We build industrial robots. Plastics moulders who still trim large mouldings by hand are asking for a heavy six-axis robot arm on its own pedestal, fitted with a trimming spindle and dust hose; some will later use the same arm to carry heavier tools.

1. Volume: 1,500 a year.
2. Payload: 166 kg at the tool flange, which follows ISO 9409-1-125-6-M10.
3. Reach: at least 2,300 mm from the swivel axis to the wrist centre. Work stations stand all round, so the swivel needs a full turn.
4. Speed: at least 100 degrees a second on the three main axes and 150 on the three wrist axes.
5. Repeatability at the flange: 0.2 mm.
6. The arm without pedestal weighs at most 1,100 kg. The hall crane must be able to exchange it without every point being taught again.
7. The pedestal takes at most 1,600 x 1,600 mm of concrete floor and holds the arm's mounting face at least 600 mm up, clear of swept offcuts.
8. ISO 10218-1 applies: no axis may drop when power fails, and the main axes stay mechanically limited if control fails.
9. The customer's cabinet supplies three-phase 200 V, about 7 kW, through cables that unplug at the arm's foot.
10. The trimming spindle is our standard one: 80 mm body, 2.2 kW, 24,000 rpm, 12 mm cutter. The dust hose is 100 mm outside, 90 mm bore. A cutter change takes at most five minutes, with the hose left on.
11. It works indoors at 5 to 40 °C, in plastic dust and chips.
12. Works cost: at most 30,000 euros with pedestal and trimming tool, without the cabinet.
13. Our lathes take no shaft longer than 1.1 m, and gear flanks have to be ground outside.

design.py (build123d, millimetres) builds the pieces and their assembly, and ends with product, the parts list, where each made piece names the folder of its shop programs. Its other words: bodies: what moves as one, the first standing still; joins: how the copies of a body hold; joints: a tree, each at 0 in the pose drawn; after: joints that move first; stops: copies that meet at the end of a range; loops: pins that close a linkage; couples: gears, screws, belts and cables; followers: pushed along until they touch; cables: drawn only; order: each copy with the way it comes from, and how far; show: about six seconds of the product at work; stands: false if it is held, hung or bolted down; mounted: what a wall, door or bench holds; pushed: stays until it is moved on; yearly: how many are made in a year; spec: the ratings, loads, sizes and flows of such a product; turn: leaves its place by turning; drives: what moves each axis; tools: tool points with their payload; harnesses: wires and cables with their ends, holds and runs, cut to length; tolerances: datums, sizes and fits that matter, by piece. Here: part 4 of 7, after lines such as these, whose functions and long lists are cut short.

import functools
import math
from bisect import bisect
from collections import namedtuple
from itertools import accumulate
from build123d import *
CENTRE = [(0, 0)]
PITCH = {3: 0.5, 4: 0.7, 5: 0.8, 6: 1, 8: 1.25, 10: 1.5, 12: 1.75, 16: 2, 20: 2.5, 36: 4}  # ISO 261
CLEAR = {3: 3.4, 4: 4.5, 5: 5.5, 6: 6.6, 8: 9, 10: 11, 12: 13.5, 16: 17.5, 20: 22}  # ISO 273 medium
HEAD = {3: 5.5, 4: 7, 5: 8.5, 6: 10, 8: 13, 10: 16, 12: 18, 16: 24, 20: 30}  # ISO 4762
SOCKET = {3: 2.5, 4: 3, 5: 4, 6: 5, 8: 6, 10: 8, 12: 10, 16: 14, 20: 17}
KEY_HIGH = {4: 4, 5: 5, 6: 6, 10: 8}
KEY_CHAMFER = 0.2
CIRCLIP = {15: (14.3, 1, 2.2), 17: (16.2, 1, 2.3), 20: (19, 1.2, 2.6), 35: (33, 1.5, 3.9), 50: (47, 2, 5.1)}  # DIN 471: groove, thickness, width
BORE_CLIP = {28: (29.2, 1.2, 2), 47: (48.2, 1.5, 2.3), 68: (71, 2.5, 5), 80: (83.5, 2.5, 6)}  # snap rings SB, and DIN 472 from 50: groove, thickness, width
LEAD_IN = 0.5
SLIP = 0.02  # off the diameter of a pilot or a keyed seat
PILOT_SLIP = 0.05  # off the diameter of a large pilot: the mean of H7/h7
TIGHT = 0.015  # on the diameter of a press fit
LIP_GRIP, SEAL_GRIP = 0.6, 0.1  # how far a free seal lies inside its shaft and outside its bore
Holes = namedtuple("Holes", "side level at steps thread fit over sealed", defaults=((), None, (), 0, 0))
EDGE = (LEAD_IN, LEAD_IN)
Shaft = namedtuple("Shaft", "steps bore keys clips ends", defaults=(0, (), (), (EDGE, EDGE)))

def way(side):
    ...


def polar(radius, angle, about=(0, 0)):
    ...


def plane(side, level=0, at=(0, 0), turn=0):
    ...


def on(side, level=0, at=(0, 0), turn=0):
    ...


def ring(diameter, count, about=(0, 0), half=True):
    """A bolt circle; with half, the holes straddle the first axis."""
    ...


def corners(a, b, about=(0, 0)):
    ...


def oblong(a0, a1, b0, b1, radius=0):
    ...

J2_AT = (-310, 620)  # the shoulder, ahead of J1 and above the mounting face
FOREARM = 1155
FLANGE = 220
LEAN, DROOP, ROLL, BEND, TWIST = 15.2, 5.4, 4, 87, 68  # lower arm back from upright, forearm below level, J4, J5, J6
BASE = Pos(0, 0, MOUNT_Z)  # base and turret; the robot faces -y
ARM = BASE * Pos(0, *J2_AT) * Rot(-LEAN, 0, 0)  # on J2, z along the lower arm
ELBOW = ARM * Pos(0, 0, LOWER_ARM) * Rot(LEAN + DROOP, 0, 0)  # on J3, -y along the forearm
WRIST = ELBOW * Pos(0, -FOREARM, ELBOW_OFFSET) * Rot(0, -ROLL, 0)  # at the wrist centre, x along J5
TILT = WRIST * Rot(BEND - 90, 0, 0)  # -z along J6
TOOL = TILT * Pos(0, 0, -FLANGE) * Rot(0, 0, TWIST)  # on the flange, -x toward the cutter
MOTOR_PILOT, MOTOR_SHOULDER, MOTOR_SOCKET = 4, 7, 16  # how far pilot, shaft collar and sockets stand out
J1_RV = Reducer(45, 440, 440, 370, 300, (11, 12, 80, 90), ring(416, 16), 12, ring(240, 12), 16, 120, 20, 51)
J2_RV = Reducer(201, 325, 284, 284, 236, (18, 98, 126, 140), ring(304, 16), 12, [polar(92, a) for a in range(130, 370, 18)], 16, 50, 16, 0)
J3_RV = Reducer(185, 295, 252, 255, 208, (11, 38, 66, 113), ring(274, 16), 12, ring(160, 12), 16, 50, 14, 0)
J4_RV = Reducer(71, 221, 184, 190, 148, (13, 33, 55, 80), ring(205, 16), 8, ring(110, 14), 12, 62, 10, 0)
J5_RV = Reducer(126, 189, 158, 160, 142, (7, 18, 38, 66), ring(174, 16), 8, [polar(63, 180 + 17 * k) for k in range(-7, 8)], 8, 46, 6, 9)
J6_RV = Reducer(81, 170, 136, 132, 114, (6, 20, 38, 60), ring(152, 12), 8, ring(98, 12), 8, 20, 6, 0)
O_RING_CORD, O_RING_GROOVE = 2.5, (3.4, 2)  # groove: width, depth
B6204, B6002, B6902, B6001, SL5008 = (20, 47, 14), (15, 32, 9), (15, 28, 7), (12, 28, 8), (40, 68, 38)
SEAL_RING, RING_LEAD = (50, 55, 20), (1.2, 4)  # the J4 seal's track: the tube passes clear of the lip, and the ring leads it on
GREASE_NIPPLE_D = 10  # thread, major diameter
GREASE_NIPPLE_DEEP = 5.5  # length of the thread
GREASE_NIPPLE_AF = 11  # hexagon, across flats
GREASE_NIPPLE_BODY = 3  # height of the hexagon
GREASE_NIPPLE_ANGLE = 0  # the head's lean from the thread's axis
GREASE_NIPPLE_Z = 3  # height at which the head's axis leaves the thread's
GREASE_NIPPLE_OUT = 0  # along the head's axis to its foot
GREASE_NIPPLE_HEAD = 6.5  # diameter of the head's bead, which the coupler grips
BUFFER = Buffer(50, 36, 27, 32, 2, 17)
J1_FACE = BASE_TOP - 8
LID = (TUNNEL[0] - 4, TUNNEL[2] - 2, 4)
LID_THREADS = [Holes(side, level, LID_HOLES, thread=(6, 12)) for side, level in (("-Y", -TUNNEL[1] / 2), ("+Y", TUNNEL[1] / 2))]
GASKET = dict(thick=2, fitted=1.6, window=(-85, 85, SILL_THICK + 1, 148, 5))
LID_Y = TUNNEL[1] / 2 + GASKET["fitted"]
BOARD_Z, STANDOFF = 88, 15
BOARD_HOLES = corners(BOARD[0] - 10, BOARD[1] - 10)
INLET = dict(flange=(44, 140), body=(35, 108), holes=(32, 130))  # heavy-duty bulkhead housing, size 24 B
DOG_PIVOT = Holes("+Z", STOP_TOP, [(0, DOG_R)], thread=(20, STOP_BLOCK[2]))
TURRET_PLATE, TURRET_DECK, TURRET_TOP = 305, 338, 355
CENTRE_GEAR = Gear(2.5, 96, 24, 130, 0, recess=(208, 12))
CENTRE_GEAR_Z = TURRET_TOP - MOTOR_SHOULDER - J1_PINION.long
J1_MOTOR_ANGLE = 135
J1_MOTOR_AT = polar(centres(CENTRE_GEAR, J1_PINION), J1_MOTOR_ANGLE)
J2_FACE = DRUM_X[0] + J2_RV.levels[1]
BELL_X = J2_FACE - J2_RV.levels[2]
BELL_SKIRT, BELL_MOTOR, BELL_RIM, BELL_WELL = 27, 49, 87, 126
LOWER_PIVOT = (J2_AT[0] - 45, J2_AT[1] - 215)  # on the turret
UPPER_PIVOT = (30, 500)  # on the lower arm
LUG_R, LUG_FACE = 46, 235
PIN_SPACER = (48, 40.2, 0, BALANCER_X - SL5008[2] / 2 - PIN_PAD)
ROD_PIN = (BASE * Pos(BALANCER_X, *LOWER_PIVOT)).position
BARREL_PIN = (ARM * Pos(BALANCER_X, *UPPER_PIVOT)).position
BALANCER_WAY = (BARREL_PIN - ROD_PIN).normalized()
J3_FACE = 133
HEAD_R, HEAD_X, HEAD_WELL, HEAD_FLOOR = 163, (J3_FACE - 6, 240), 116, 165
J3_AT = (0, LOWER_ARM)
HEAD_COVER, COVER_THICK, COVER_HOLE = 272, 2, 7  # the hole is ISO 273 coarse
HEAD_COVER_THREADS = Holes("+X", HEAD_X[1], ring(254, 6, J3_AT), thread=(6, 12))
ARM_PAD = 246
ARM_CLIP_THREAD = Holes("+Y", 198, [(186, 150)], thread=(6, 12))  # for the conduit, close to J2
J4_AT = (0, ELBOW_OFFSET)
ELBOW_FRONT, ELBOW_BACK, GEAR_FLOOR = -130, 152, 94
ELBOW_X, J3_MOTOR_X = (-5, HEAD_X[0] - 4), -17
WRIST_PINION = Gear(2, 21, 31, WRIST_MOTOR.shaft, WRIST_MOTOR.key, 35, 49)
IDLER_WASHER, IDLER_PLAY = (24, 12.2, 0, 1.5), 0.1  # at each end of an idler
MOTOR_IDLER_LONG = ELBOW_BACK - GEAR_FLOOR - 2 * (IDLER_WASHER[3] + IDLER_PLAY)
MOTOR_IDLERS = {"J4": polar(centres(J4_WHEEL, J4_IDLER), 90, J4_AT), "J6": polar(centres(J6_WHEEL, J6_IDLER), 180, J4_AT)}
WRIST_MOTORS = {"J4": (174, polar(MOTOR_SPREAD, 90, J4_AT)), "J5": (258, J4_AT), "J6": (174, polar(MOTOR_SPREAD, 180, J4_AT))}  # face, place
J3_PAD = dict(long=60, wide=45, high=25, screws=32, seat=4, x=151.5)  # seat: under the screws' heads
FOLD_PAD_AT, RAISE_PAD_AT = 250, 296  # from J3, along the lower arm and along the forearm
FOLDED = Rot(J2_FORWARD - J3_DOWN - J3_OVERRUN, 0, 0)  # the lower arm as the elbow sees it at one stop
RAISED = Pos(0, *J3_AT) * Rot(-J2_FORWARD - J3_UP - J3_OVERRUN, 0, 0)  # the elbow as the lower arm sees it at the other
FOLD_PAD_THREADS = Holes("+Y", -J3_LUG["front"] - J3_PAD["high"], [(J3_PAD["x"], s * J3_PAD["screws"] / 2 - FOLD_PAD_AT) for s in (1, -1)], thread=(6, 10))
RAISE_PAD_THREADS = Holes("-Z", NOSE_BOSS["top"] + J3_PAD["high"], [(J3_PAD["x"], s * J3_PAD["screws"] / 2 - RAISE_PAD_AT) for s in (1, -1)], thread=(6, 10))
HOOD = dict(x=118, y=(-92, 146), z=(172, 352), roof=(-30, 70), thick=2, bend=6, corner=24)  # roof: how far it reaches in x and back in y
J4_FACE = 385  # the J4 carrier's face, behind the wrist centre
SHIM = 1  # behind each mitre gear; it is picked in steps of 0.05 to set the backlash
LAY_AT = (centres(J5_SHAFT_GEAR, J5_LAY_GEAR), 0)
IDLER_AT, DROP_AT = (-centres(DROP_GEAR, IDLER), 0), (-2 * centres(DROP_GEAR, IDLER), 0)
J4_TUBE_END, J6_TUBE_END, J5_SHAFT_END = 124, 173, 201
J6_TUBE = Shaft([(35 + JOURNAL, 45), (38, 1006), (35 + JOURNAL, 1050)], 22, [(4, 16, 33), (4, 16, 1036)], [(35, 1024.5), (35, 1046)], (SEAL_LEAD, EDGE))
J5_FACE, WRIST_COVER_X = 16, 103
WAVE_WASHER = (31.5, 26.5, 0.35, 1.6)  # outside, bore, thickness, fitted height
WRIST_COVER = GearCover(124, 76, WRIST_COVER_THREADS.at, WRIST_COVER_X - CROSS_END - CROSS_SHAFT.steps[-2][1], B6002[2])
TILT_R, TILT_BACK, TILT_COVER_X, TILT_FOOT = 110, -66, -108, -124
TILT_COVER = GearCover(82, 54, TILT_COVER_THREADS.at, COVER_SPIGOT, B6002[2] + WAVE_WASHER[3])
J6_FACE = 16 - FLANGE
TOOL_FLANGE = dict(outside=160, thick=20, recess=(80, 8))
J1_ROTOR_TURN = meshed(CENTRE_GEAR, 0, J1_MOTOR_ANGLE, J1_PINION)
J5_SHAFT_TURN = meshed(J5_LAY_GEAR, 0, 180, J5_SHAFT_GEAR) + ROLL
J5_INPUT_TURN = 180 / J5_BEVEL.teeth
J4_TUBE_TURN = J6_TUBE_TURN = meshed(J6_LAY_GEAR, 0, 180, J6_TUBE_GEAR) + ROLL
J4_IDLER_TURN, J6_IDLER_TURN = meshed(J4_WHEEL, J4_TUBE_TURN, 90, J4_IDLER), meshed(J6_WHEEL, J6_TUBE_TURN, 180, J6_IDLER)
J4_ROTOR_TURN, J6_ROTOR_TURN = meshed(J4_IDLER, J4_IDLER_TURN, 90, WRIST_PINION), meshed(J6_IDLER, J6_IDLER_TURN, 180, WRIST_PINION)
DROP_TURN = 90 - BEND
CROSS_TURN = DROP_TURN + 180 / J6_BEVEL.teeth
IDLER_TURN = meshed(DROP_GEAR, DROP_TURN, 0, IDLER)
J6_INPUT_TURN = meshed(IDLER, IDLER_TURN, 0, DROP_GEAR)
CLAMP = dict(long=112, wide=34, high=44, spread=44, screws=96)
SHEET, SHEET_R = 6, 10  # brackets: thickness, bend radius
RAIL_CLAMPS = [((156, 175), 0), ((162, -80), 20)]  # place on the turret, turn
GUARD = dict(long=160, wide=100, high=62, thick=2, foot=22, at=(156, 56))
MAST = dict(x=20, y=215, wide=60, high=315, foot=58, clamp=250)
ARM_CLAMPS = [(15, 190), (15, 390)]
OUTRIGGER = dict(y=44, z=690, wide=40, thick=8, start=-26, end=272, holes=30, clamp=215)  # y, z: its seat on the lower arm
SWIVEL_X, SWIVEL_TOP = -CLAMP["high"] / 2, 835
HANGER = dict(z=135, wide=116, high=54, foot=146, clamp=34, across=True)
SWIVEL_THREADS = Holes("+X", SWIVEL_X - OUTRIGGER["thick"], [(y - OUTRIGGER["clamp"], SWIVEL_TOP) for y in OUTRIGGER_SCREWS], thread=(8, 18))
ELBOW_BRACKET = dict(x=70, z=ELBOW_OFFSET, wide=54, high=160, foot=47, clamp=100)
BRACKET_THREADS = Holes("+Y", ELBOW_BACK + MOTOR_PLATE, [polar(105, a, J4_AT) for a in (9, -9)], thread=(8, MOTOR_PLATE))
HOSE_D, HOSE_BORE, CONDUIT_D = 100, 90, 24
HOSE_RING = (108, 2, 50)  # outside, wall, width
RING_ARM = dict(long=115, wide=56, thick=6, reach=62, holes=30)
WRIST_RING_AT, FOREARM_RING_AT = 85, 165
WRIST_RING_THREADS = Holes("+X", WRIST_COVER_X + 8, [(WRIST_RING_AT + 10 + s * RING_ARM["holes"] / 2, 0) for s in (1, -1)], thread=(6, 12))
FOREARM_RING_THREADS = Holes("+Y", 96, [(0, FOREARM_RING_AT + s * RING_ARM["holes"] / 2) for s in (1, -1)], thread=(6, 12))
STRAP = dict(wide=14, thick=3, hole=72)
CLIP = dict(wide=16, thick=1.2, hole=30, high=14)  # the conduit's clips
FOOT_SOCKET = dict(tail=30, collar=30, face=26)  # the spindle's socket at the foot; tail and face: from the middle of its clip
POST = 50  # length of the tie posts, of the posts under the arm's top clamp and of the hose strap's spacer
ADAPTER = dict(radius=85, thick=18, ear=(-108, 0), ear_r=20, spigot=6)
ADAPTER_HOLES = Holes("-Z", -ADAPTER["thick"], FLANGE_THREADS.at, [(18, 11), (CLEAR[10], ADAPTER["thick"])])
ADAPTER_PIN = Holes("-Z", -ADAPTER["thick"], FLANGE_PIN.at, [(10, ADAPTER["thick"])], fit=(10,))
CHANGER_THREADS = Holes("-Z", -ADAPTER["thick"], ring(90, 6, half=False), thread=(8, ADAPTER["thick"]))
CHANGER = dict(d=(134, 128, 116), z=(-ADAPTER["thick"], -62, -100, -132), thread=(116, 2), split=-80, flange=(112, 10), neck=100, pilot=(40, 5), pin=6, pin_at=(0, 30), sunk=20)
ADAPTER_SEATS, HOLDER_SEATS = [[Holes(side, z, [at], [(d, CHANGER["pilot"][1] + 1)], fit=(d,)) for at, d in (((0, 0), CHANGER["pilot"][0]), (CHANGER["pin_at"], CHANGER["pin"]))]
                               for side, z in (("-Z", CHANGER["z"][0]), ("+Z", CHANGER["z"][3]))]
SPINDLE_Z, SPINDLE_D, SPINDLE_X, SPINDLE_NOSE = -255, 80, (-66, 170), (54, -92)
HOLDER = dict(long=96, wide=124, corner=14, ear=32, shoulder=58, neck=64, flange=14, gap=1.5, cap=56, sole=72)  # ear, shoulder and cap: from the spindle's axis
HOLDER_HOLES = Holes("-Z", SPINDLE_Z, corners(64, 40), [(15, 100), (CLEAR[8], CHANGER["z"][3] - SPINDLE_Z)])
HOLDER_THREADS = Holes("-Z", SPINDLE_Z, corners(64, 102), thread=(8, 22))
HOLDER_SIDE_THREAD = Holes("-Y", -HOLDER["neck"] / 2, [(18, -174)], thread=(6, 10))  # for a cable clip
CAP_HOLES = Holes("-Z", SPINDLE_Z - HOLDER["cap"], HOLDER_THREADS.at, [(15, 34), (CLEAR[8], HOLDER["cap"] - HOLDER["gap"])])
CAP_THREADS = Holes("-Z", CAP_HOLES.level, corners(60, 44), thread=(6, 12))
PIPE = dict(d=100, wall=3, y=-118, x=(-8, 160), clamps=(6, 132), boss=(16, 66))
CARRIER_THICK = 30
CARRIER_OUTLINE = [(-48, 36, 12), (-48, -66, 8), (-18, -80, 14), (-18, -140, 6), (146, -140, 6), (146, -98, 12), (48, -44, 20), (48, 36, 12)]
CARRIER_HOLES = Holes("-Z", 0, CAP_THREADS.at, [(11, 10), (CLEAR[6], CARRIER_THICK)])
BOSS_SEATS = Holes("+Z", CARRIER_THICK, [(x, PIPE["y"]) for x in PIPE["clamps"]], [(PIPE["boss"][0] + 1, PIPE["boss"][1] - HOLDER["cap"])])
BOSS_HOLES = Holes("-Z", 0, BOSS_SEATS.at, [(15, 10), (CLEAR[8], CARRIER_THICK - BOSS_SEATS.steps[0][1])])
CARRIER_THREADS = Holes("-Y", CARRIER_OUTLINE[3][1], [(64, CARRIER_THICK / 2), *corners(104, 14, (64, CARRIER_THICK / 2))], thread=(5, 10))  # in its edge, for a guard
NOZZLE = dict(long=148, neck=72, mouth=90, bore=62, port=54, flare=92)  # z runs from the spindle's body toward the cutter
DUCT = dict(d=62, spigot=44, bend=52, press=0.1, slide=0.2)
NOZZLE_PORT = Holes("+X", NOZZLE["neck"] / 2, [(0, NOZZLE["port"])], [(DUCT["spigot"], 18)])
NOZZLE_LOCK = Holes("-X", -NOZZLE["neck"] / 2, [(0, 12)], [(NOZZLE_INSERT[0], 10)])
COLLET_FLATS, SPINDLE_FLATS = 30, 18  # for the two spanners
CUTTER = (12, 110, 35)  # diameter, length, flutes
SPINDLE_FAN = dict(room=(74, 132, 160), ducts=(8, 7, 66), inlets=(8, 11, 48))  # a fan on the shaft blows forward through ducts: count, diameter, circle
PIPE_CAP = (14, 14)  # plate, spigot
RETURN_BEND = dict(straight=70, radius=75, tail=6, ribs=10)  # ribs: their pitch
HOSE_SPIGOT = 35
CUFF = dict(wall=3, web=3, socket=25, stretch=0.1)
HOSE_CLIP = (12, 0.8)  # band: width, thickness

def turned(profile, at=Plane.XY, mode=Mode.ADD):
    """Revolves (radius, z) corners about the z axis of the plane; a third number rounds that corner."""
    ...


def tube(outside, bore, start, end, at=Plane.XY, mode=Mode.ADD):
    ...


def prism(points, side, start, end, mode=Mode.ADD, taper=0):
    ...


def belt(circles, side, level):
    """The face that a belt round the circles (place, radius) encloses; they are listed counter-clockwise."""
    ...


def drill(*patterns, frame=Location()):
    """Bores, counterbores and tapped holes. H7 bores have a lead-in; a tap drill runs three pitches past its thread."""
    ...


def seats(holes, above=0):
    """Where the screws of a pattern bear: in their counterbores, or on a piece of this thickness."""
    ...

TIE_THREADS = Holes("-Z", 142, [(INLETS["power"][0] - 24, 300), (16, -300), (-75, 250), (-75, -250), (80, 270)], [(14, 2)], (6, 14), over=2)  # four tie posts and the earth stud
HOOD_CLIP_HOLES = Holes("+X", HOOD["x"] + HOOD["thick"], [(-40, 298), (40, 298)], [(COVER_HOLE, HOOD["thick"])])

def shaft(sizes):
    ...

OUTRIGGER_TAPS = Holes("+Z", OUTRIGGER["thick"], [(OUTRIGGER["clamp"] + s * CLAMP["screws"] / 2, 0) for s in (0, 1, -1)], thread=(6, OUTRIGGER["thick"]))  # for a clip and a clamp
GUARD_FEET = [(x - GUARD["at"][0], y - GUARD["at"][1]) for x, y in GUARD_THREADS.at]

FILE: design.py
def make_harness_guard():
    half, high, t = GUARD["wide"] / 2, GUARD["high"], GUARD["thick"]
    with BuildPart() as guard:
        prism([(-half - GUARD["foot"], 0), (t - half, 0, 2 * t), (t - half, high - t, t), (half - t, high - t, t), (half - t, 1), (half, 1), (half, high, 2 * t), (-half, high, 2 * t), (-half, t, t), (-half - GUARD["foot"], t)],
              "+Y", -GUARD["long"] / 2, GUARD["long"] / 2)
        drill(Holes("+Z", t, GUARD_FEET, [(CLEAR[6], t)]))
    return guard.part


def make_clamp(bores):
    with BuildPart() as clamp:
        prism(oblong(-CLAMP["long"] / 2, CLAMP["long"] / 2, -CLAMP["wide"] / 2, CLAMP["wide"] / 2, 6), "+Z", 0, CLAMP["high"])
        for bore, s in zip(bores, (1, -1)):
            tube(bore, 0, -CLAMP["wide"], CLAMP["wide"], plane("+Y", 0, (s * CLAMP["spread"] / 2, CLAMP["high"] / 2)), Mode.SUBTRACT)
        drill(Holes("+Z", CLAMP["high"], [(s * CLAMP["screws"] / 2, 0) for s in (1, -1)], [(CLEAR[6], CLAMP["high"])]))
    return clamp.part


def make_ring_arm():
    with BuildPart() as arm:
        prism(oblong(-16, RING_ARM["long"] - 16, -RING_ARM["wide"] / 2, RING_ARM["wide"] / 2, 10), "+Z", 0, RING_ARM["thick"])
        drill(Holes("+Z", RING_ARM["thick"], [(0, s * RING_ARM["holes"] / 2) for s in (1, -1)], [(CLEAR[6], RING_ARM["thick"])]))
    return arm.part


def make_hose_ring():
    outside, wall, wide = HOSE_RING
    with BuildPart() as band:
        tube(outside, outside - 2 * wall, -wide / 2, wide / 2)
    return band.part


def make_hose_strap():
    with BuildPart() as strap:
        tube(HOSE_D + 2 + 2 * STRAP["thick"], HOSE_D + 2, -STRAP["wide"] / 2, STRAP["wide"] / 2, plane("+Y", 0, (STRAP["hole"], 8)))
        prism(oblong(-8, STRAP["hole"] - HOSE_D / 2 - 1.5, -STRAP["wide"] / 2, STRAP["wide"] / 2), "+Z", 0, STRAP["thick"])
        tube(CLEAR[6], 0, 0, STRAP["thick"], mode=Mode.SUBTRACT)
    return strap.part


def make_spindle_socket():
    """z runs up from the conduit's gland to the plug's face; the collar rests on the clip."""
    r, collar, rest, face = (CONDUIT_D + 1) / 2, FOOT_SOCKET["collar"] / 2, CLIP["wide"] / 2, FOOT_SOCKET["face"]
    with BuildPart() as socket:
        turned([(0, -FOOT_SOCKET["tail"]), (r, -FOOT_SOCKET["tail"]), (r, rest), (collar, rest), (collar, face), (collar - 5, face), (collar - 5, face - 12), (0, face - 12)])
    return socket.part


def make_conduit_clip():
    loop = plane("+Y", 0, (CLIP["hole"], CLIP["high"]))
    with BuildPart() as clip:
        tube(2 * CLIP["high"] - 0.4, CONDUIT_D + 1, -CLIP["wide"] / 2, CLIP["wide"] / 2, loop)
        prism(oblong(-8, CLIP["hole"], -CLIP["wide"] / 2, CLIP["wide"] / 2), "+Z", 0, CLIP["thick"])
        tube(CLEAR[6], 0, 0, CLIP["thick"], mode=Mode.SUBTRACT)
    return clip.part


# ---------------------------------------------------------------- trimming tool
def adapter_outline(level=0):
    return belt([((0, 0), ADAPTER["radius"]), (ADAPTER["ear"], ADAPTER["ear_r"])], "+Z", level)


ADAPTER_SPIGOT = TOOL_FLANGE["recess"][0] - PILOT_SLIP


def make_tool_adapter():
    r, high = ADAPTER_SPIGOT / 2, ADAPTER["spigot"]
    with BuildPart() as plate:
        extrude(adapter_outline(), ADAPTER["thick"], dir=(0, 0, -1))
        turned([(0, 0), (r, 0), (r, high - LEAD_IN), (r - LEAD_IN, high), (0, high)])
        drill(ADAPTER_HOLES, ADAPTER_PIN, CHANGER_THREADS, *ADAPTER_SEATS)
    return plate.part


def changer_pilot(side, level, play=-SLIP, mode=Mode.ADD):
    d, high = CHANGER["pilot"]
    tube(d + play, 0, 0, high + (mode == Mode.SUBTRACT), plane(side, level), mode)
    tube(CHANGER["pin"] + play, 0, 0, high + (mode == Mode.SUBTRACT), plane(side, level, CHANGER["pin_at"]), mode)


def make_changer_master():
    r, boss, split, (top, low, _, _) = CHANGER["d"][0] / 2, CHANGER["thread"][0] / 2, CHANGER["split"], CHANGER["z"]
    with BuildPart() as plate:
        turned([(0, top), (r - 2, top), (r, top - 2), (r, low + 3), (r - 2, low + 1), (boss, low + 1), (boss, split), (0, split)])
        changer_pilot("+Z", top)
        changer_pilot("+Z", split, 0, Mode.SUBTRACT)
        drill(Holes("-Z", split, CHANGER_THREADS.at, [(15, top - split - CHANGER["sunk"]), (CLEAR[8], top - split)]))
    return plate.part


def make_changer_collar():
    r, bore, neck, (_, top, low, _) = CHANGER["d"][1] / 2, CHANGER["thread"][0] / 2, CHANGER["neck"] / 2 + 0.5, CHANGER["z"]
    lip = CHANGER["split"] - CHANGER["flange"][1]
    with BuildPart() as collar:
        turned([(bore, top), (r - 2, top), (r, top - 2), (r, low + 3), (r - 2, low + 1), (neck, low + 1), (neck, lip), (bore, lip)])
        drill(*[Holes(side, r * (1 if side[0] == "+" else -1), [(0, lip - 2)], [(6, 4)]) for side in ("+X", "-X", "+Y", "-Y")])  # for a hook spanner
    return collar.part


def make_changer_tool_plate():
    r, flange, neck, split, (_, _, top, low) = CHANGER["d"][2] / 2, CHANGER["flange"][0] / 2, CHANGER["neck"] / 2, CHANGER["split"], CHANGER["z"]
    lip = split - CHANGER["flange"][1]
    with BuildPart() as plate:
        turned([(0, split), (flange, split), (flange, lip), (neck, lip), (neck, top), (r - 2, top), (r, top - 2), (r, low + 2), (r - 2, low), (0, low)])
        changer_pilot("+Z", split)
        changer_pilot("-Z", low)
        drill(Holes("-Z", low, HOLDER_HOLES.at, thread=(8, 20)))
    return plate.part


def mirrored(half):
    return half + [(-p[0], *p[1:]) for p in half[::-1]]


CLAMP_PLAN = [(*p, HOLDER["corner"]) for p in corners(HOLDER["long"], HOLDER["wide"])]
FLANGE_UNDER = CHANGER["z"][3] - HOLDER["flange"]
HOLDER_PROFILE = mirrored([(HOLDER["wide"] / 2, SPINDLE_Z), (HOLDER["wide"] / 2, SPINDLE_Z + HOLDER["ear"], 20), (HOLDER["neck"] / 2, SPINDLE_Z + HOLDER["shoulder"], 24), (HOLDER["neck"] / 2, FLANGE_UNDER, 16),
                           (HOLDER["wide"] / 2, FLANGE_UNDER), (HOLDER["wide"] / 2, CHANGER["z"][3])])
CAP_PROFILE = mirrored([(HOLDER["sole"] / 2, CAP_HOLES.level, 16), (HOLDER["wide"] / 2, SPINDLE_Z - HOLDER["ear"], 20), (HOLDER["wide"] / 2, SPINDLE_Z - HOLDER["gap"])])


def clamp_half(profile):
    prism(profile, "+X", -HOLDER["long"] / 2, HOLDER["long"] / 2)
    prism(CLAMP_PLAN, "+Z", CAP_HOLES.level, CHANGER["z"][3], Mode.INTERSECT)
    tube(SPINDLE_D, 0, -HOLDER["long"], HOLDER["long"], plane("+X", 0, (0, SPINDLE_Z)), Mode.SUBTRACT)


def make_spindle_holder():
    """A round flange on the changer, a waisted neck, and the saddle for the spindle."""
    with BuildPart() as holder:
        clamp_half(HOLDER_PROFILE)
        tube(2 * HOLDER["wide"], CHANGER["d"][2], FLANGE_UNDER - HOLDER["flange"], CHANGER["z"][3], mode=Mode.SUBTRACT)
        drill(HOLDER_HOLES, HOLDER_THREADS, HOLDER_SIDE_THREAD, *HOLDER_SEATS)
    return holder.part


def make_spindle_cap():
    with BuildPart() as cap:
        clamp_half(CAP_PROFILE)
        drill(CAP_HOLES, CAP_THREADS)
    return cap.part


def make_pipe_carrier():
    with BuildPart() as block:
        prism(CARRIER_OUTLINE, "+Z", 0, CARRIER_THICK)
        drill(CARRIER_HOLES, BOSS_SEATS, BOSS_HOLES, CARRIER_THREADS)
    return block.part


def make_spindle_motor():
    (front, back), (nose, tip), r = SPINDLE_X, SPINDLE_NOSE, SPINDLE_D / 2
    (room, start, end), (ducts, duct, duct_circle), (inlets, inlet, inlet_circle) = SPINDLE_FAN.values()
    with BuildPart() as spindle:
        turned([(10.03, tip), (nose / 2 - 1, tip), (nose / 2, tip + 1), (nose / 2, front), (r, front, 2), (r, back, 5), (12, back), (12, back + 14), (0, back + 14), (0, 110.05), (20.4, 110.05), (20.4, -0.05), (10.03, -0.05)])
        tube(room, 0, start, end, mode=Mode.SUBTRACT)
        tube(12.06, 0, 110, start, mode=Mode.SUBTRACT)
        drill(Holes("+Z", back, ring(inlet_circle, inlets), [(inlet, back - end)]), Holes("+Z", start, ring(duct_circle, ducts), [(duct, start - front - 5)]))
        for at in ring(duct_circle, ducts):
            tube(duct - 1, 0, 0, r, Plane((*at, front + 9), z_dir=(*at, 0)), Mode.SUBTRACT)
    return spindle.part


def make_spindle_rotor():
    tip, (room, start, end) = SPINDLE_NOSE[1], SPINDLE_FAN["room"]
    with BuildPart() as rotor:
        turned([(0, end - 6), (6, end - 6), (6, start + 8), (room / 2 - 8, start + 8), (room / 2 - 8, start + 6), (6, start + 6), (6, 110), (20, 110), (20, 0), (10, 0), (10, tip - 34), (0, tip - 34)])
        with BuildSketch(plane("+Z", start + 8)):
            with PolarLocations(room / 2 - 16, 8):
                Rectangle(14, 1.5)
        extrude(amount=end - start - 11)
        for s in (1, -1):
            prism(oblong(s * SPINDLE_FLATS / 2, s * SPINDLE_FLATS, -10, 10), "+Z", tip - 18, tip - 8, Mode.SUBTRACT)
    return rotor.part


def make_collet():
    tip = SPINDLE_NOSE[1]
    with BuildPart() as collet:
        turned([(CUTTER[0] / 2, tip - 34), (17, tip - 34), (17, tip - 54), (13, tip - 58), (CUTTER[0] / 2, tip - 58)])
        hexagon(COLLET_FLATS, tip - 58, tip - 34, Mode.INTERSECT)
    return collet.part


def make_cutter():
    d, long, flutes = CUTTER
    with BuildPart() as cutter:
        turned([(0, 0), (d / 2, 0), (d / 2, 2 - long), (0, -long)])
        for s in (1, -1):
            prism([(s * 0.15 * d, 0), (s * 0.7 * d, 0), (s * 0.15 * d, s * 0.7 * d)], "+Z", -long - 1, flutes - long, Mode.SUBTRACT)
    return cutter.part


NOZZLE_OUT = [(NOZZLE["neck"] / 2, 0), (NOZZLE["neck"] / 2, NOZZLE["flare"]), (NOZZLE["mouth"] / 2, NOZZLE["long"] - 10), (NOZZLE["mouth"] / 2, NOZZLE["long"])]
NOZZLE_IN = [(SPINDLE_NOSE[0] / 2 + LEAD_IN, 0), (SPINDLE_NOSE[0] / 2, LEAD_IN), (SPINDLE_NOSE[0] / 2, 24), (NOZZLE["bore"] / 2, 28), (NOZZLE["bore"] / 2, NOZZLE["flare"]), (NOZZLE["mouth"] / 2 - 4, NOZZLE["long"])]


def make_suction_nozzle():
    with BuildPart() as nozzle:
        turned(NOZZLE_OUT + NOZZLE_IN[::-1])
        drill(NOZZLE_PORT, NOZZLE_LOCK)
    return nozzle.part


def make_suction_pipe():
    with BuildPart() as pipe:
        tube(PIPE["d"], PIPE["d"] - 2 * PIPE["wall"], *PIPE["x"])
    return pipe.part


PIPE_BORE_R = PIPE["d"] / 2 - PIPE["wall"] - 0.05
PIPE_CAP_OUT = [(PIPE["d"] / 2 - 4, -PIPE_CAP[0]), (PIPE["d"] / 2, 4 - PIPE_CAP[0]), (PIPE["d"] / 2, 0), (PIPE_BORE_R, 0), (PIPE_BORE_R, PIPE_CAP[1] - 1), (PIPE_BORE_R - 1, PIPE_CAP[1])]
PIPE_CAP_IN = [(DUCT["spigot"] / 2 + 1, -PIPE_CAP[0]), (DUCT["spigot"] / 2, 2 - PIPE_CAP[0]), (DUCT["spigot"] / 2, 0), (PIPE_BORE_R - 8, PIPE_CAP[1])]


def make_pipe_cap():
    with BuildPart() as cap:
        turned(PIPE_CAP_OUT + PIPE_CAP_IN[::-1])
    return cap.part


def make_duct_elbow():
    """Corrugated metal elbow from the nozzle's side to the pipe's cap."""
    x, bend, spigot = SPINDLE_X[0] - NOZZLE["port"], DUCT["bend"], DUCT["spigot"] - DUCT["slide"]
    about = (x + bend, PIPE["y"] + bend)
    with BuildPart() as duct:
        with BuildSketch(plane("+Y", about[1], (x, 0))):
            Circle(DUCT["d"] / 2 - 4)
            Circle(spigot / 2 - 2, mode=Mode.SUBTRACT)
        revolve(axis=Axis((*about, 0), (0, 0, 1)), revolution_arc=90)
        tube(DUCT["spigot"] + DUCT["press"], spigot - 4, about[1], -24, plane("+Y", 0, (x, 0)))
        tube(spigot, spigot - 4, about[0], PIPE["x"][0], plane("+X", 0, (PIPE["y"], 0)))
        ribs = [Plane((*polar(bend, a, about), 0), x_dir=(0, 0, 1), z_dir=(*polar(1, a + 90), 0)) for a in range(186, 270, 13)]
        ribs += [plane("+Y", y, (x, 0)) for y in range(about[1] + 4, -38, 10)] + [plane("+X", v, (PIPE["y"], 0)) for v in range(about[0] + 4, PIPE["x"][0] - PIPE_CAP[0] - 2, 9)]
        for at in ribs:
            turned([(spigot / 2 - 1, -2.4), (DUCT["d"] / 2, -2, 1.5), (DUCT["d"] / 2, 2, 1.5), (spigot / 2 - 1, 2.4)], at)
    return duct.part


BEND_ABOUT = (PIPE["x"][1] + RETURN_BEND["straight"], PIPE["y"] + RETURN_BEND["radius"])
HOSE_END = on("+Y", BEND_ABOUT[1] + RETURN_BEND["tail"], (BEND_ABOUT[0] + RETURN_BEND["radius"], 0))  # at the spigot's root
HOSE_START = HOSE_SPIGOT + CUFF["web"]


def make_pipe_bend():
    bore, along = 2 * PIPE_BORE_R - 5, plane("+X", 0, (PIPE["y"], 0))
    with BuildPart() as bend:
        with BuildSketch(along.offset(BEND_ABOUT[0])):
            Circle(PIPE["d"] / 2)
            Circle(bore / 2, mode=Mode.SUBTRACT)
        revolve(axis=Axis((*BEND_ABOUT, 0), (0, 0, 1)), revolution_arc=90)
        tube(PIPE["d"], bore, PIPE["x"][1], BEND_ABOUT[0], along)
        tube(2 * PIPE_BORE_R, bore, PIPE["x"][1] - 25, PIPE["x"][1], along)
        r, tail = HOSE_BORE / 2, RETURN_BEND["tail"]
        turned([(bore / 2, -tail), (PIPE["d"] / 2, -tail), (PIPE["d"] / 2, 0), (r, 0), (r, HOSE_SPIGOT - 3), (r - 1, HOSE_SPIGOT), (r - 3, HOSE_SPIGOT), (r - 3, 0)], Plane(HOSE_END))
        ribs = [along.offset(x) for x in range(PIPE["x"][1] + 8, BEND_ABOUT[0], RETURN_BEND["ribs"])]
        ribs += [Plane((*polar(RETURN_BEND["radius"], a, BEND_ABOUT), 0), x_dir=(0, 0, 1), z_dir=(*polar(1, a + 90), 0)) for a in range(277, 360, 10)]
        for at in ribs:
            tube(PIPE["d"] + 2, PIPE["d"] - 2, -1, 1, at)
    return bend.part


def make_hose_cuff():
    r, big, wall, end = HOSE_BORE / 2, HOSE_D / 2, CUFF["wall"], HOSE_START + CUFF["socket"]
    tight = r - CUFF["stretch"] / 2
    with BuildPart() as cuff:
        turned([(tight, 0), (r + wall, 0), (r + wall, HOSE_SPIGOT - 6), (big + wall, HOSE_SPIGOT), (big + wall, end), (big, end), (big, HOSE_START), (tight, HOSE_START)])
    return cuff.part


def make_hose_clip():
    (wide, thick), bore = HOSE_CLIP, HOSE_BORE + 2 * CUFF["wall"]
    with BuildPart() as clip:
        tube(bore + 2 * thick, bore, -wide / 2, wide / 2)
        prism(oblong(-bore / 2 - 11, -bore / 2 - thick / 2, -7, 7, 3), "+Y", -10, 10)
        tube(7, 0, 10, 18, plane("+Y", 0, (-bore / 2 - 6, 0)))
    return clip.part


def make_pipe_clamp():
    with BuildPart() as clamp:
        tube(PIPE["boss"][0], 0, -PIPE["boss"][1], -PIPE["d"] / 2 - 1)
        tube(PIPE["d"] + 5, PIPE["d"], -10, 10, plane("+X"))
        prism(oblong(-8, 8, -7, 7), "+Z", PIPE["d"] / 2 + 1, PIPE["d"] / 2 + 12)
        drill(Holes("-Z", -PIPE["boss"][1], CENTRE, thread=(8, 12)))
    return clamp.part


# ---------------------------------------------------------------- standard parts
def hexagon(across, start, end, mode=Mode.ADD):
    prism(ring(across / math.cos(math.radians(30)), 6, half=False), "+Z", start, end, mode)


@functools.cache
def make_cap_screw(size, long):
    with BuildPart() as screw:
        turned([(0, -long), (size / 2, -long), (size / 2, 0), (HEAD[size] / 2, 0), (HEAD[size] / 2, 0.9 * size), (0.44 * HEAD[size], size), (0, size)])
        hexagon(SOCKET[size], 0.45 * size, size, Mode.SUBTRACT)
    return screw.part


@functools.cache
def make_button_screw(long):
    with BuildPart() as screw:
        turned([(0, -long), (3, -long), (3, 0), (5.25, 0), (5.25, 0.5), (4.2, 2), (2.4, 3.3), (0, 3.3)])
        hexagon(4, 1, 3.3, Mode.SUBTRACT)
    return screw.part


@functools.cache
def make_set_screw(size, long):
    with BuildPart() as screw:
        turned([(0, -long), (size / 2 - 1, -long), (size / 2, 1 - long), (size / 2, 0), (0, 0)])
        hexagon(size / 2, -4, 0, Mode.SUBTRACT)
    return screw.part


@functools.cache
def make_round(outside, bore, start, end):
    """Washers, dowels, studs and needle cups."""
    with BuildPart() as part:
        tube(outside, bore, start, end)
    return part.part


@functools.cache
def make_nut(size, across, high):
    with BuildPart() as nut:
        hexagon(across, 0, high)
        tube(size, 0, 0, high, mode=Mode.SUBTRACT)
    return nut.part


def make_locating_pin(d, head, shank, diamond=True):
    """A diamond pin's head is relieved toward the spigot or the round pin, so that it only clocks."""
    with BuildPart() as pin:
        turned([(0, 0), (0.4 * d, 0), ((d - SLIP) / 2, 0.15 * d), ((d - SLIP) / 2, head), (d / 2 + TIGHT, head), (d / 2 + TIGHT, head + shank), (0, head + shank)])
        for s in (d, -d) if diamond else ():
            prism([(s * 0.06, -0.6 * d), (s * 0.6, -0.6 * d), (s * 0.6, 0.6 * d), (s * 0.06, 0.6 * d), (s * 0.42, 0)], "+Z", 0, head, Mode.SUBTRACT)
    return pin.part


def make_needle_cup(sizes):
    return make_round(sizes[1], sizes[0] + 0.04, 0, sizes[2])


def make_seal_ring():
    bore, outside, wide = SEAL_RING
    return shaft(Shaft([(outside, wide)], bore, ends=(EDGE, RING_LEAD)))


def make_pin_spacer():
    return make_round(*PIN_SPACER)


def make_grease_nipple():
    lean = math.radians(GREASE_NIPPLE_ANGLE)
    along = (math.sin(lean), 0, math.cos(lean))
    with BuildPart() as nipple:
        Cylinder(GREASE_NIPPLE_D / 2, GREASE_NIPPLE_DEEP, align=(Align.CENTER, Align.CENTER, Align.MAX))
        chamfer(nipple.edges().group_by(Axis.Z)[0], 0.6)
        with BuildSketch():
            RegularPolygon(GREASE_NIPPLE_AF / 2, 6, major_radius=False, rotation=30)  # a flat faces +x
        extrude(amount=GREASE_NIPPLE_BODY)
        with BuildSketch(Plane(origin=(0, 0, GREASE_NIPPLE_Z), x_dir=(along[2], 0, -along[0]), z_dir=(0, -1, 0))):  # half the head
            f = GREASE_NIPPLE_OUT
            Polygon((0, 0), (3, 0), (3, f), (2.45, f + 1.4), (2.45, f + 2.8), (GREASE_NIPPLE_HEAD / 2, f + 3.8), (GREASE_NIPPLE_HEAD / 2, f + 4.9), (1.6, f + 7.5), (0, f + 7.5), align=None)
        revolve(axis=Axis((0, 0, GREASE_NIPPLE_Z), along))
        with Locations(Plane(origin=(0, 0, GREASE_NIPPLE_Z), x_dir=(along[2], 0, -along[0]), z_dir=along).offset(GREASE_NIPPLE_OUT + 7.5)):
            Cylinder(1, 1, mode=Mode.SUBTRACT)
            with Locations((0, 0, -0.9)):
                Sphere(0.9)  # the ball that closes it
        with Locations((0, 0, -GREASE_NIPPLE_DEEP)):
            Cylinder(1.25, GREASE_NIPPLE_DEEP + GREASE_NIPPLE_Z, align=(Align.CENTER, Align.CENTER, Align.MIN), mode=Mode.SUBTRACT)
    return nipple.part


def make_wave_washer():
    """Free, it stands 3 high; it is drawn 0.2 into the cover."""
    outside, bore, thick, high = WAVE_WASHER
    step = (outside + bore) / 8
    under = [(k * step + s, (high + 0.2 - thick) * (k % 2)) for k in range(-3, 4) for s in (-1, 1)]
    with BuildPart() as washer:
        prism(under + [(x, z + thick) for x, z in under[::-1]], "+Y", -outside, outside)
        tube(outside, bore, -1, high + 1, mode=Mode.INTERSECT)
    return washer.part


EARTH_COLLAR = 6


def make_earth_stud():
    """The ring terminal lies between the collar and the nut."""
    with BuildPart() as terminal:
        tube(6, 0, -10, 18)
        hexagon(10, 0, EARTH_COLLAR)
        hexagon(10, EARTH_COLLAR + 1, EARTH_COLLAR + 6)
    return terminal.part


def make_post():
    with BuildPart() as post:
        hexagon(10, 0, POST)
        tube(6, 0, -10, 0)
        tube(6, 0, POST - 14, POST, mode=Mode.SUBTRACT)
    return post.part


def make_eye_bolt():
    with BuildPart() as bolt:
        turned([(0, -27), (8, -27), (8, 0), (17.5, 0), (17.5, 6), (10, 13), (0, 13)])
        with Locations(on("+X", 0, (0, 31))):
            Torus(24.5, 7)
        tube(70, 16, -10, 0, mode=Mode.SUBTRACT)
    return bolt.part


def make_buffer():
    with BuildPart() as buffer:
        tube(BUFFER.stud, 0, -BUFFER.stud_long, 0)
        turned([(0, 0), (BUFFER.d / 2, 0), (BUFFER.d / 2, BUFFER.long, 4), (0, BUFFER.long)])
        hexagon(BUFFER.socket, BUFFER.long - 10, BUFFER.long, Mode.SUBTRACT)
    return buffer.part


J3_PAD_HOLES = Holes("+Z", J3_PAD["high"], [(0, s * J3_PAD["screws"] / 2) for s in (1, -1)], [(11, J3_PAD["high"] - J3_PAD["seat"]), (CLEAR[6], J3_PAD["high"])])


def make_stop_pad():
    with BuildPart() as buffer:
        prism([(*p, 4) for p in corners(J3_PAD["wide"], J3_PAD["long"])], "+Z", 0, J3_PAD["high"])
        fillet(buffer.faces().sort_by(Axis.Z)[-1].edges(), 3)
        drill(J3_PAD_HOLES)
    return buffer.part


@functools.cache
def make_key(width, long):
    with BuildPart() as key:
        with BuildSketch():
            SlotOverall(long, width)
        extrude(amount=KEY_HIGH[width])
        chamfer(key.faces().sort_by(Axis.Z)[0].edges() + key.faces().sort_by(Axis.Z)[-1].edges(), KEY_CHAMFER)
    return key.part


@functools.cache
def make_circlip(size):
    groove, thick, wide = CIRCLIP[size]
    with BuildPart() as clip:
        with BuildSketch():
            with Locations((0, 0.2 * wide)):
                Circle(groove / 2 + 0.8 * wide)
            Circle(groove / 2, mode=Mode.SUBTRACT)
            Rectangle(size / 6, size, align=(Align.CENTER, Align.MAX), mode=Mode.SUBTRACT)
        extrude(amount=thick)
    return clip.part


@functools.cache
def make_bore_clip(size):
    groove, thick, wide = BORE_CLIP[size]
    with BuildPart() as clip:
        with BuildSketch():
            Circle(groove / 2)
            Circle(groove / 2 - wide, mode=Mode.SUBTRACT)
            Rectangle(size / 4, size, align=(Align.CENTER, Align.MAX), mode=Mode.SUBTRACT)
        extrude(amount=thick)
    return clip.part


@functools.cache
def make_bearing_ring(sizes, outer):
    """The outer ring carries the rolling parts as a rib, which runs in the inner ring's groove."""
    r, big, wide = sizes[0] / 2, sizes[1] / 2, sizes[2]
    land, race, lip = r + 0.3 * (big - r), r + 0.18 * (big - r), r + 0.7 * (big - r)
    with BuildPart() as part:
        if outer:
            turned([(big, 0), (big, wide), (lip, wide), (lip, 0.92 * wide), (land + 0.2, 0.92 * wide), (land + 0.2, 0.7 * wide), (race + 0.02, 0.7 * wide),
                    (race + 0.02, 0.3 * wide), (land + 0.2, 0.3 * wide), (land + 0.2, 0.08 * wide), (lip, 0.08 * wide), (lip, 0)])
        else:
            turned([(r, 0), (land, 0), (land, 0.3 * wide - 0.02), (race, 0.3 * wide - 0.02), (race, 0.7 * wide + 0.02), (land, 0.7 * wide + 0.02), (land, wide), (r, wide)])
    return part.part


@functools.cache
def make_lip_seal(sizes):
    r, big, wide = sizes[0] / 2, sizes[1] / 2 + SEAL_GRIP, sizes[2]
    with BuildPart() as seal:
        turned([(r + 1, 0), (big, 0), (big, wide), (big - 1.5, wide), (big - 1.5, 1.5), (r + 2.2, 1.5), (r + 2, wide - 1), (r - LIP_GRIP, wide - 1), (r - LIP_GRIP, wide - 2)])
    return seal.part


def output_seal(rv):
    return (rv.carrier, rv.carrier + 10, 6)


def o_ring_bore(rv):
    return rv.back - 2 * O_RING_GROOVE[1]


def make_o_ring(rv):
    with BuildPart() as seal:
        Torus((o_ring_bore(rv) + O_RING_CORD) / 2, O_RING_CORD / 2)
    return seal.part

def make_inlet():
    (a, b), (c, d) = INLET["flange"], INLET["body"]
    with BuildPart() as inlet:
        prism(oblong(-a / 2, a / 2, -b / 2, b / 2, 4), "+Z", 0, 4)
        prism(oblong(-a / 2 + 1, a / 2 - 1, -d / 2 - 5, d / 2 + 5, 5), "+Z", 4, 29)
        prism(oblong(-c / 2, c / 2, -d / 2, d / 2, 3), "+Z", -12, 0)
        prism(oblong(-c / 2, c / 2, -d / 2, d / 2, 3), "+Z", 14, 29, Mode.SUBTRACT)
        drill(Holes("+Z", 4, corners(*INLET["holes"]), [(CLEAR[4], 4)]))
    return inlet.part


# ---------------------------------------------------------------- where things sit
WORLD = Location()
FLIP = Rot(180, 0, 0)


def up(z):
    return Pos(0, 0, z)


def turn(angle):
    return Rot(0, 0, angle)


def many(frame, places, piece):
    return [frame * at * piece for at in places]


def point(frame, *at):
    return [round(v, 3) for v in (frame * Pos(*at)).position]


def heading(frame, side):
    toward = way(side) if isinstance(side, str) else Vector(side).normalized()
    return [round(v, 6) for v in (frame * Pos(toward)).position - frame.position]


J1_UNIT = BASE * on("-Z", J1_FACE)
J2_UNIT = BASE * on("+X", J2_FACE, J2_AT)
J2_OUTPUT = ARM * on("+X", J2_FACE)
J3_UNIT = ELBOW * on("+X", J3_FACE)
J3_OUTPUT = ARM * on("+X", J3_FACE, J3_AT)
J4_UNIT = WRIST * on("+Y", J4_FACE)
J4_OUTPUT = ELBOW * on("+Y", J4_FACE - FOREARM, J4_AT)
J5_UNIT = TILT * on("+X", J5_FACE)
J5_OUTPUT = WRIST * on("+X", J5_FACE)
J6_UNIT = TILT * on("-Z", J6_FACE)
J6_OUTPUT = TOOL * on("-Z", J6_FACE + FLANGE)
J6_INPUT = TILT * on("-Z", J6_FACE, turn=J6_INPUT_TURN)
BELL = BASE * on("-X", BELL_X, J2_AT)
FOREARM_AT = ELBOW * on("-Y", ELBOW_FRONT, J4_AT)
CENTRE_GEAR_AT = BASE * on("-Z", CENTRE_GEAR_Z + CENTRE_GEAR.width)
MAIN_STATORS = [BASE * on("-Z", TURRET_TOP, J1_MOTOR_AT, J1_MOTOR_ANGLE), BASE * on("+X", BELL_X - BELL_MOTOR, J2_AT), ELBOW * on("+X", J3_MOTOR_X)]
MAIN_ROTORS = [BASE * on("-Z", TURRET_TOP, J1_MOTOR_AT, J1_ROTOR_TURN), *MAIN_STATORS[1:]]
WRIST_STATORS = [ELBOW * on("-Y", *WRIST_MOTORS[j], sockets) for j, sockets in (("J4", 180), ("J5", -90), ("J6", -90))]
WRIST_ROTORS = [ELBOW * on("-Y", *WRIST_MOTORS[j], angle) for j, angle in (("J4", J4_ROTOR_TURN), ("J5", J5_SHAFT_TURN), ("J6", J6_ROTOR_TURN))]
GEARED_ROTORS = WRIST_ROTORS[::2]
PINION_END = MOTOR_SHOULDER + WRIST_PINION.long
MOTOR_IDLERS_AT = [ELBOW * on("-Y", ELBOW_BACK - IDLER_WASHER[3] - IDLER_PLAY, MOTOR_IDLERS[j], angle) for j, angle in (("J4", J4_IDLER_TURN), ("J6", J6_IDLER_TURN))]
IDLER_ENDS = [at * end for at in MOTOR_IDLERS_AT for end in (up(0), up(MOTOR_IDLER_LONG) * FLIP)]
J4_TUBE_AT = ELBOW * on("-Y", J4_TUBE_END, J4_AT, J4_TUBE_TURN)
J6_TUBE_AT = ELBOW * on("-Y", J6_TUBE_END, J4_AT, J6_TUBE_TURN)
J5_SHAFT_AT = ELBOW * on("-Y", J5_SHAFT_END, J4_AT, J5_SHAFT_TURN)
LAY = WRIST * on("+Y", 0, LAY_AT)
CROSS = TILT * on("+X", turn=CROSS_TURN)
DROP = TILT * on("-Z", 0, DROP_AT, DROP_TURN)
IDLER_PIN = TILT * on("+Z", TILT_FOOT, IDLER_AT, IDLER_TURN)
GEAR_COVERS = [WRIST * on("+X", WRIST_COVER_X), TILT * on("-X", TILT_COVER_X)]
BARREL = Plane(BARREL_PIN, (1, 0, 0), -BALANCER_WAY).location
ROD = Plane(ROD_PIN, (1, 0, 0), BALANCER_WAY).location
PIN_ENDS = [BASE * on("+X", LUG_FACE, LOWER_PIVOT), ARM * on("+X", LUG_FACE, UPPER_PIVOT)]
EYES = [at * on("+X", -SL5008[2] / 2) for at in (ROD, BARREL)]
FRONT_LID = BASE * on("-Y", -LID_Y)
DOG_AT = BASE * seats(DOG_PIVOT)[0]
J3_PADS = [ELBOW * FOLDED * on("+Y", FOLD_PAD_THREADS.level, (J3_PAD["x"], -FOLD_PAD_AT)), ARM * RAISED * on("-Z", RAISE_PAD_THREADS.level, (J3_PAD["x"], -RAISE_PAD_AT))]
EARTH_STUD = BASE * seats(TIE_THREADS)[-1]
REAR_LID = BASE * on("+Y", LID_Y, turn=180)
BOARD_AT = FRONT_LID * Pos(0, BOARD_Z, -STANDOFF) * Rot(0, 180, 0)
BOARD_POSTS = [Pos(*at) for at in BOARD_HOLES]
MAST_AT = BASE * Pos(MAST["x"], MAST["y"], TURRET_PLATE)
BRACKET_AT = ELBOW * on("+Y", BRACKET_THREADS.level, (ELBOW_BRACKET["x"], ELBOW_BRACKET["z"]))
OUTRIGGER_AT = ARM * on("+X", HEAD_X[1], (OUTRIGGER["y"], OUTRIGGER["z"]))
TRUNK_CLAMP = MAST_AT * on("+X", SHEET, (0, MAST["clamp"]), 90)
HANGER_AT = BASE * on("-Z", HANGER["z"], (SWIVEL_X, 0), 180)
SWIVEL_BAR_AT = BASE * on("+X", SWIVEL_THREADS.level, (-OUTRIGGER["clamp"], SWIVEL_TOP))
SWIVEL_CLAMPS = [BASE * on("+X", SWIVEL_X, (0, z)) for z in (HANGER["z"] - HANGER["clamp"], SWIVEL_TOP)]
CLAMPS = [*[BASE * on("+Z", TURRET_DECK, at, angle + 180) for at, angle in RAIL_CLAMPS], *[ARM * on("+X", ARM_PAD, at, 180) for at in ARM_CLAMPS],
          OUTRIGGER_AT * Pos(OUTRIGGER["clamp"], 0, -POST) * FLIP * turn(180), BRACKET_AT * on("+X", SHEET, (0, ELBOW_BRACKET["clamp"]), -90)]
CLAMP_SCREWS = [at * Pos(s * CLAMP["screws"] / 2, 0, CLAMP["high"]) for at in [TRUNK_CLAMP, *CLAMPS] for s in (1, -1)]
HEAD_SCREWS = seats(HEAD_COVER_THREADS, COVER_THICK)
STRAPS = [CLAMP_SCREWS[7] * turn(180), ARM * HEAD_SCREWS[5] * up(POST) * turn(195)]
CLAMP_SCREWS[7] *= up(STRAP["thick"])
RING_ARMS = [WRIST * on("+X", WRIST_RING_THREADS.level, (WRIST_RING_AT + 10, 0), -90), FOREARM_AT * on("+Y", FOREARM_RING_THREADS.level, (0, FOREARM_RING_AT))]
RINGS = [at * Pos(RING_ARM["reach"], 0, RING_ARM["thick"] + HOSE_RING[0] / 2) * turn(angle) * on("+Y") for at, angle in zip(RING_ARMS, (40, 0))]
RING_SCREWS = [at * Pos(0, s * RING_ARM["holes"] / 2, RING_ARM["thick"]) for at in RING_ARMS for s in (1, -1)]
STRAP_SCREW = STRAPS[1] * up(STRAP["thick"])
# The conduit's clips lie under screws at the wrist, the forearm, the arm's head, the arm bracket, the turret bracket and the arm's root, and inside the elbow's hood.
CLIPS = [RING_SCREWS[0] * turn(180), RING_SCREWS[2] * turn(180), STRAP_SCREW * turn(180), OUTRIGGER_AT * seats(OUTRIGGER_TAPS)[0], CLAMP_SCREWS[0],
         ARM * seats(ARM_CLIP_THREAD)[0] * turn(25), *[ELBOW * on("-X", HOOD["x"], at, 90) for at in HOOD_CLIP_HOLES.at]]
for k in (0, 2):
    RING_SCREWS[k] *= up(CLIP["thick"])
# One more clip, under a screw of the connector panel, holds the socket in which the conduit ends.
LID_SCREWS = [at for holes in LID_THREADS for at in seats(holes, GASKET["fitted"] + LID[2])]
SOCKET_CLIP = BASE * LID_SCREWS[9]
LID_SCREWS[9] *= up(CLIP["thick"])
FOOT_SOCKET_AT = SOCKET_CLIP * Pos(CLIP["hole"], 0, CLIP["high"]) * on("-Y")
J6_TUBE_ENDS = [J6_TUBE_AT, J6_TUBE_AT * up(J6_TUBE.steps[-1][1]) * FLIP]
J5_BEVELS = [LAY, WRIST * on("-X", LAY_AT[0], turn=J5_INPUT_TURN)]
J6_BEVELS = [LAY, CROSS * up(LAY_AT[0]) * FLIP, CROSS * up(DROP_AT[0]), DROP]
CROSS_BEARINGS = [at * up(-cover.boss) for at, cover in zip(GEAR_COVERS, (WRIST_COVER, TILT_COVER))]
HOSE_TIES = [frame * Plane(at, z_dir=along).location for frame, at, along in (
    (ELBOW, (205, -731, 200), (-0.4, 1, 0.55)), (ELBOW, (255, -188, 125), (0.9, 0.5, -1)), (ARM, (301, -43, 1157), (-0.1, 1, -0.3)), (BASE, (346, -175, 631), (0.3, 0, -1)),
    (BASE, (190, 104, 650), (-0.3, 1, 0.1)))]
SPINDLE = TOOL * on("+X", 0, (0, SPINDLE_Z))
NOZZLE_AT = TOOL * on("-X", SPINDLE_X[0], (0, SPINDLE_Z), 180)
PIPE_AT = TOOL * on("+X", 0, (PIPE["y"], SPINDLE_Z))
CUFF_AT = TOOL * up(SPINDLE_Z) * HOSE_END
CARRIER_UNDER = SPINDLE_Z - HOLDER["cap"] - CARRIER_THICK


def case_screws(rv):
    return [Pos(*at, -rv.levels[1] - rv.sunk) for at in rv.case_holes]


def motor_screws(stators, motor):
    return [stator * on("-Z", -motor.flange, at) for stator in stators for at in ring(motor.circle, 4)]


# ---------------------------------------------------------------- the product
CREAM, GREY, BLACK_STEEL = "#dcd8b2 paint", "#4a4b50 paint", "blackened steel"
IRON, CAST_ALUMINIUM, MILD_STEEL, SHEET_STEEL = "ductile iron", "aluminium A356", "mild steel S235", "steel DC01"  # the foundry delivers the A356 solution-treated and aged to T6; the routes leave that out
GEAR_STEEL, SHAFT_STEEL, STRONG_STEEL = "case-hardening steel 16MnCr5", "alloy steel 42CrMo4", "structural steel S355"
RACE_STEEL = "hardened shaft steel"  # Cf53 bar, sold with a skin of 60 HRC and ground to h6: needles and seals run on it
MAIN_SERVO = "AC servo motor 4.5 kW 200 V 33 A, 28.6 N m, 4000 rpm at most (rated at 1500), flange 180, with oil seal, 17-bit absolute encoder and 24 V spring brake 60 N m"
WRIST_SERVO = "AC servo motor 2 kW 200 V 12 A, 9.6 N m, 4000 rpm at most (rated at 2000), flange 130, with oil seal, 17-bit absolute encoder and 24 V spring brake 13 N m"
BALANCER = "nitrogen gas spring, rod 50, stroke 205, 12.2 MPa, 24000 N"
EYE_BEARING = "sealed cylindrical roller bearing SL04 5008-PP, greased through the inner ring"
TOOL_CHANGER = "manual robot tool changer with screw collar, 100 kg"
TRIMMING_SPINDLE = "spindle motor 2.2 kW 220 V 24000 rpm, air-cooled by its own fan, 80 mm, ER20 collet clamp"
REDUCERS = {"J1": ("RV-400C", J1_RV, 3920), "J2": ("RV-500N", J2_RV, 4900), "J3": ("RV-380N", J3_RV, 3724), "J4": ("RV-125N", J4_RV, 1225), "J5": ("RV-100N", J5_RV, 1000), "J6": ("RV-60N", J6_RV, 600)}
ROBOT_GRAMS, PEDESTAL_GRAMS, TOOL_GRAMS = 960000, 645000, 22000  # pedestal and tool are estimates
J3_NOW = LEAN + DROOP  # how far the forearm hangs below square to the lower arm


def made(folder, material, finish):
    return {"folder": folder, "material": material, "finish": finish}


def unit(name, grams, finish="steel", material="steel", **more):
    return {"bought": name, "grams": grams, "finish": finish, "material": material, **more}


def tapped(size, places, start, end):
    return [{"male": False, "d": size, "pitch": PITCH[size], "from": [*at, start], "to": [*at, end]} for at in places]


def stud(size, start, end, fine=None):
    return [{"male": True, "d": size, "pitch": fine or PITCH[size], "from": [0, 0, start], "to": [0, 0, end]}]


def carrier_threads(rv):
    return tapped(rv.carrier_screw, rv.carrier_holes, 0, -2 * rv.carrier_screw - 2)


def reducer(joint, grams, finish="steel", **more):
    size, rv, rated = REDUCERS[joint]
    return unit(f"cycloidal reducer of size {size}, ratio {rv.ratio}, {rated} N m, with angular contact main bearings", grams, finish, **more)


def cap_screw(size, long, finish=BLACK_STEEL):
    # In aluminium they are torqued as class 8.8; washers under them are of 300 HV.
    # Class 12.9, torqued, with thread lock; where a hole opens into grease, with thread sealant. Only the size is named
    return {"bought": f"ISO4762 M{size}x{long}", "finish": finish}


def bearing(name, sizes, grams):
    return unit("{}, {} x {} x {}".format(name, *sizes), grams, material="bearing steel")


def lip_seal(sizes, grams):
    return unit("rotary shaft seal {} x {} x {}, type A, FKM".format(*sizes), grams, "black rubber", "rubber FKM")


def key(width, long):
    return unit(f"parallel key DIN6885 A {width} x {width} x {long}, steel C45", round(width * width * long * 0.0074, 1), "bright steel", "steel C45")


def circlip(size):
    return unit(f"shaft circlip DIN 471 {size} x {CIRCLIP[size][1]}", round(size * size / 280, 1), BLACK_STEEL, "spring steel", flexible=True)


def bore_clip(size):
    return unit(f"{'bore circlip DIN 472' if size > 50 else 'bore snap ring SB'} {size} x {BORE_CLIP[size][1]}", round(size * size / (300 if size > 50 else 550), 1), BLACK_STEEL, "spring steel", flexible=True)


def shim(sizes, grams):
    return unit(f"shim washer DIN 988 {sizes[1]:.0f} x {sizes[0]} x {SHIM}", grams)


def mitre_gear(gear, grams):
    return unit(f"hardened and ground mitre gear, module {gear.module}, {gear.teeth} teeth, bore {gear.bore} with keyway", grams, material=GEAR_STEEL)


def buffer(finish):
    name = f"stop buffer {BUFFER.d} x {BUFFER.long}, tempered steel pin with urethane sleeve and M{BUFFER.stud}x{BUFFER.pitch} stud"
    return unit(name, 500, finish, threads=stud(BUFFER.stud, 0, -BUFFER.stud_long, BUFFER.pitch))


def twin_clamp(bores):
    # Its upper half is screwed down after the harnesses are laid; it is drawn and put as one piece
    return unit("twin cable clamp {} / {}, two halves, with steel cover plate and sleeves".format(*bores), 190, "black plastic", "PA6")


GREASE_PLUG = unit("taper screw plug DIN906 M10x1, steel, hexagon socket 5", 4, "zinc steel", threads=stud(10, 0, -8, 1))
ACCESS_PLUG = unit("taper screw plug DIN906 M20x1.5, steel, hexagon socket 10", 20, "zinc steel", threads=stud(20, 0, -10, 1.5))
COLLAR_THREAD = stud(CHANGER["thread"][0], CHANGER["z"][1], CHANGER["split"], CHANGER["thread"][1])
HEXAGON_POST = unit(f"hexagon standoff M6 x {POST}, male-female", 30, "zinc steel", threads=stud(6, 0, -10) + tapped(6, CENTRE, POST, POST - 14))
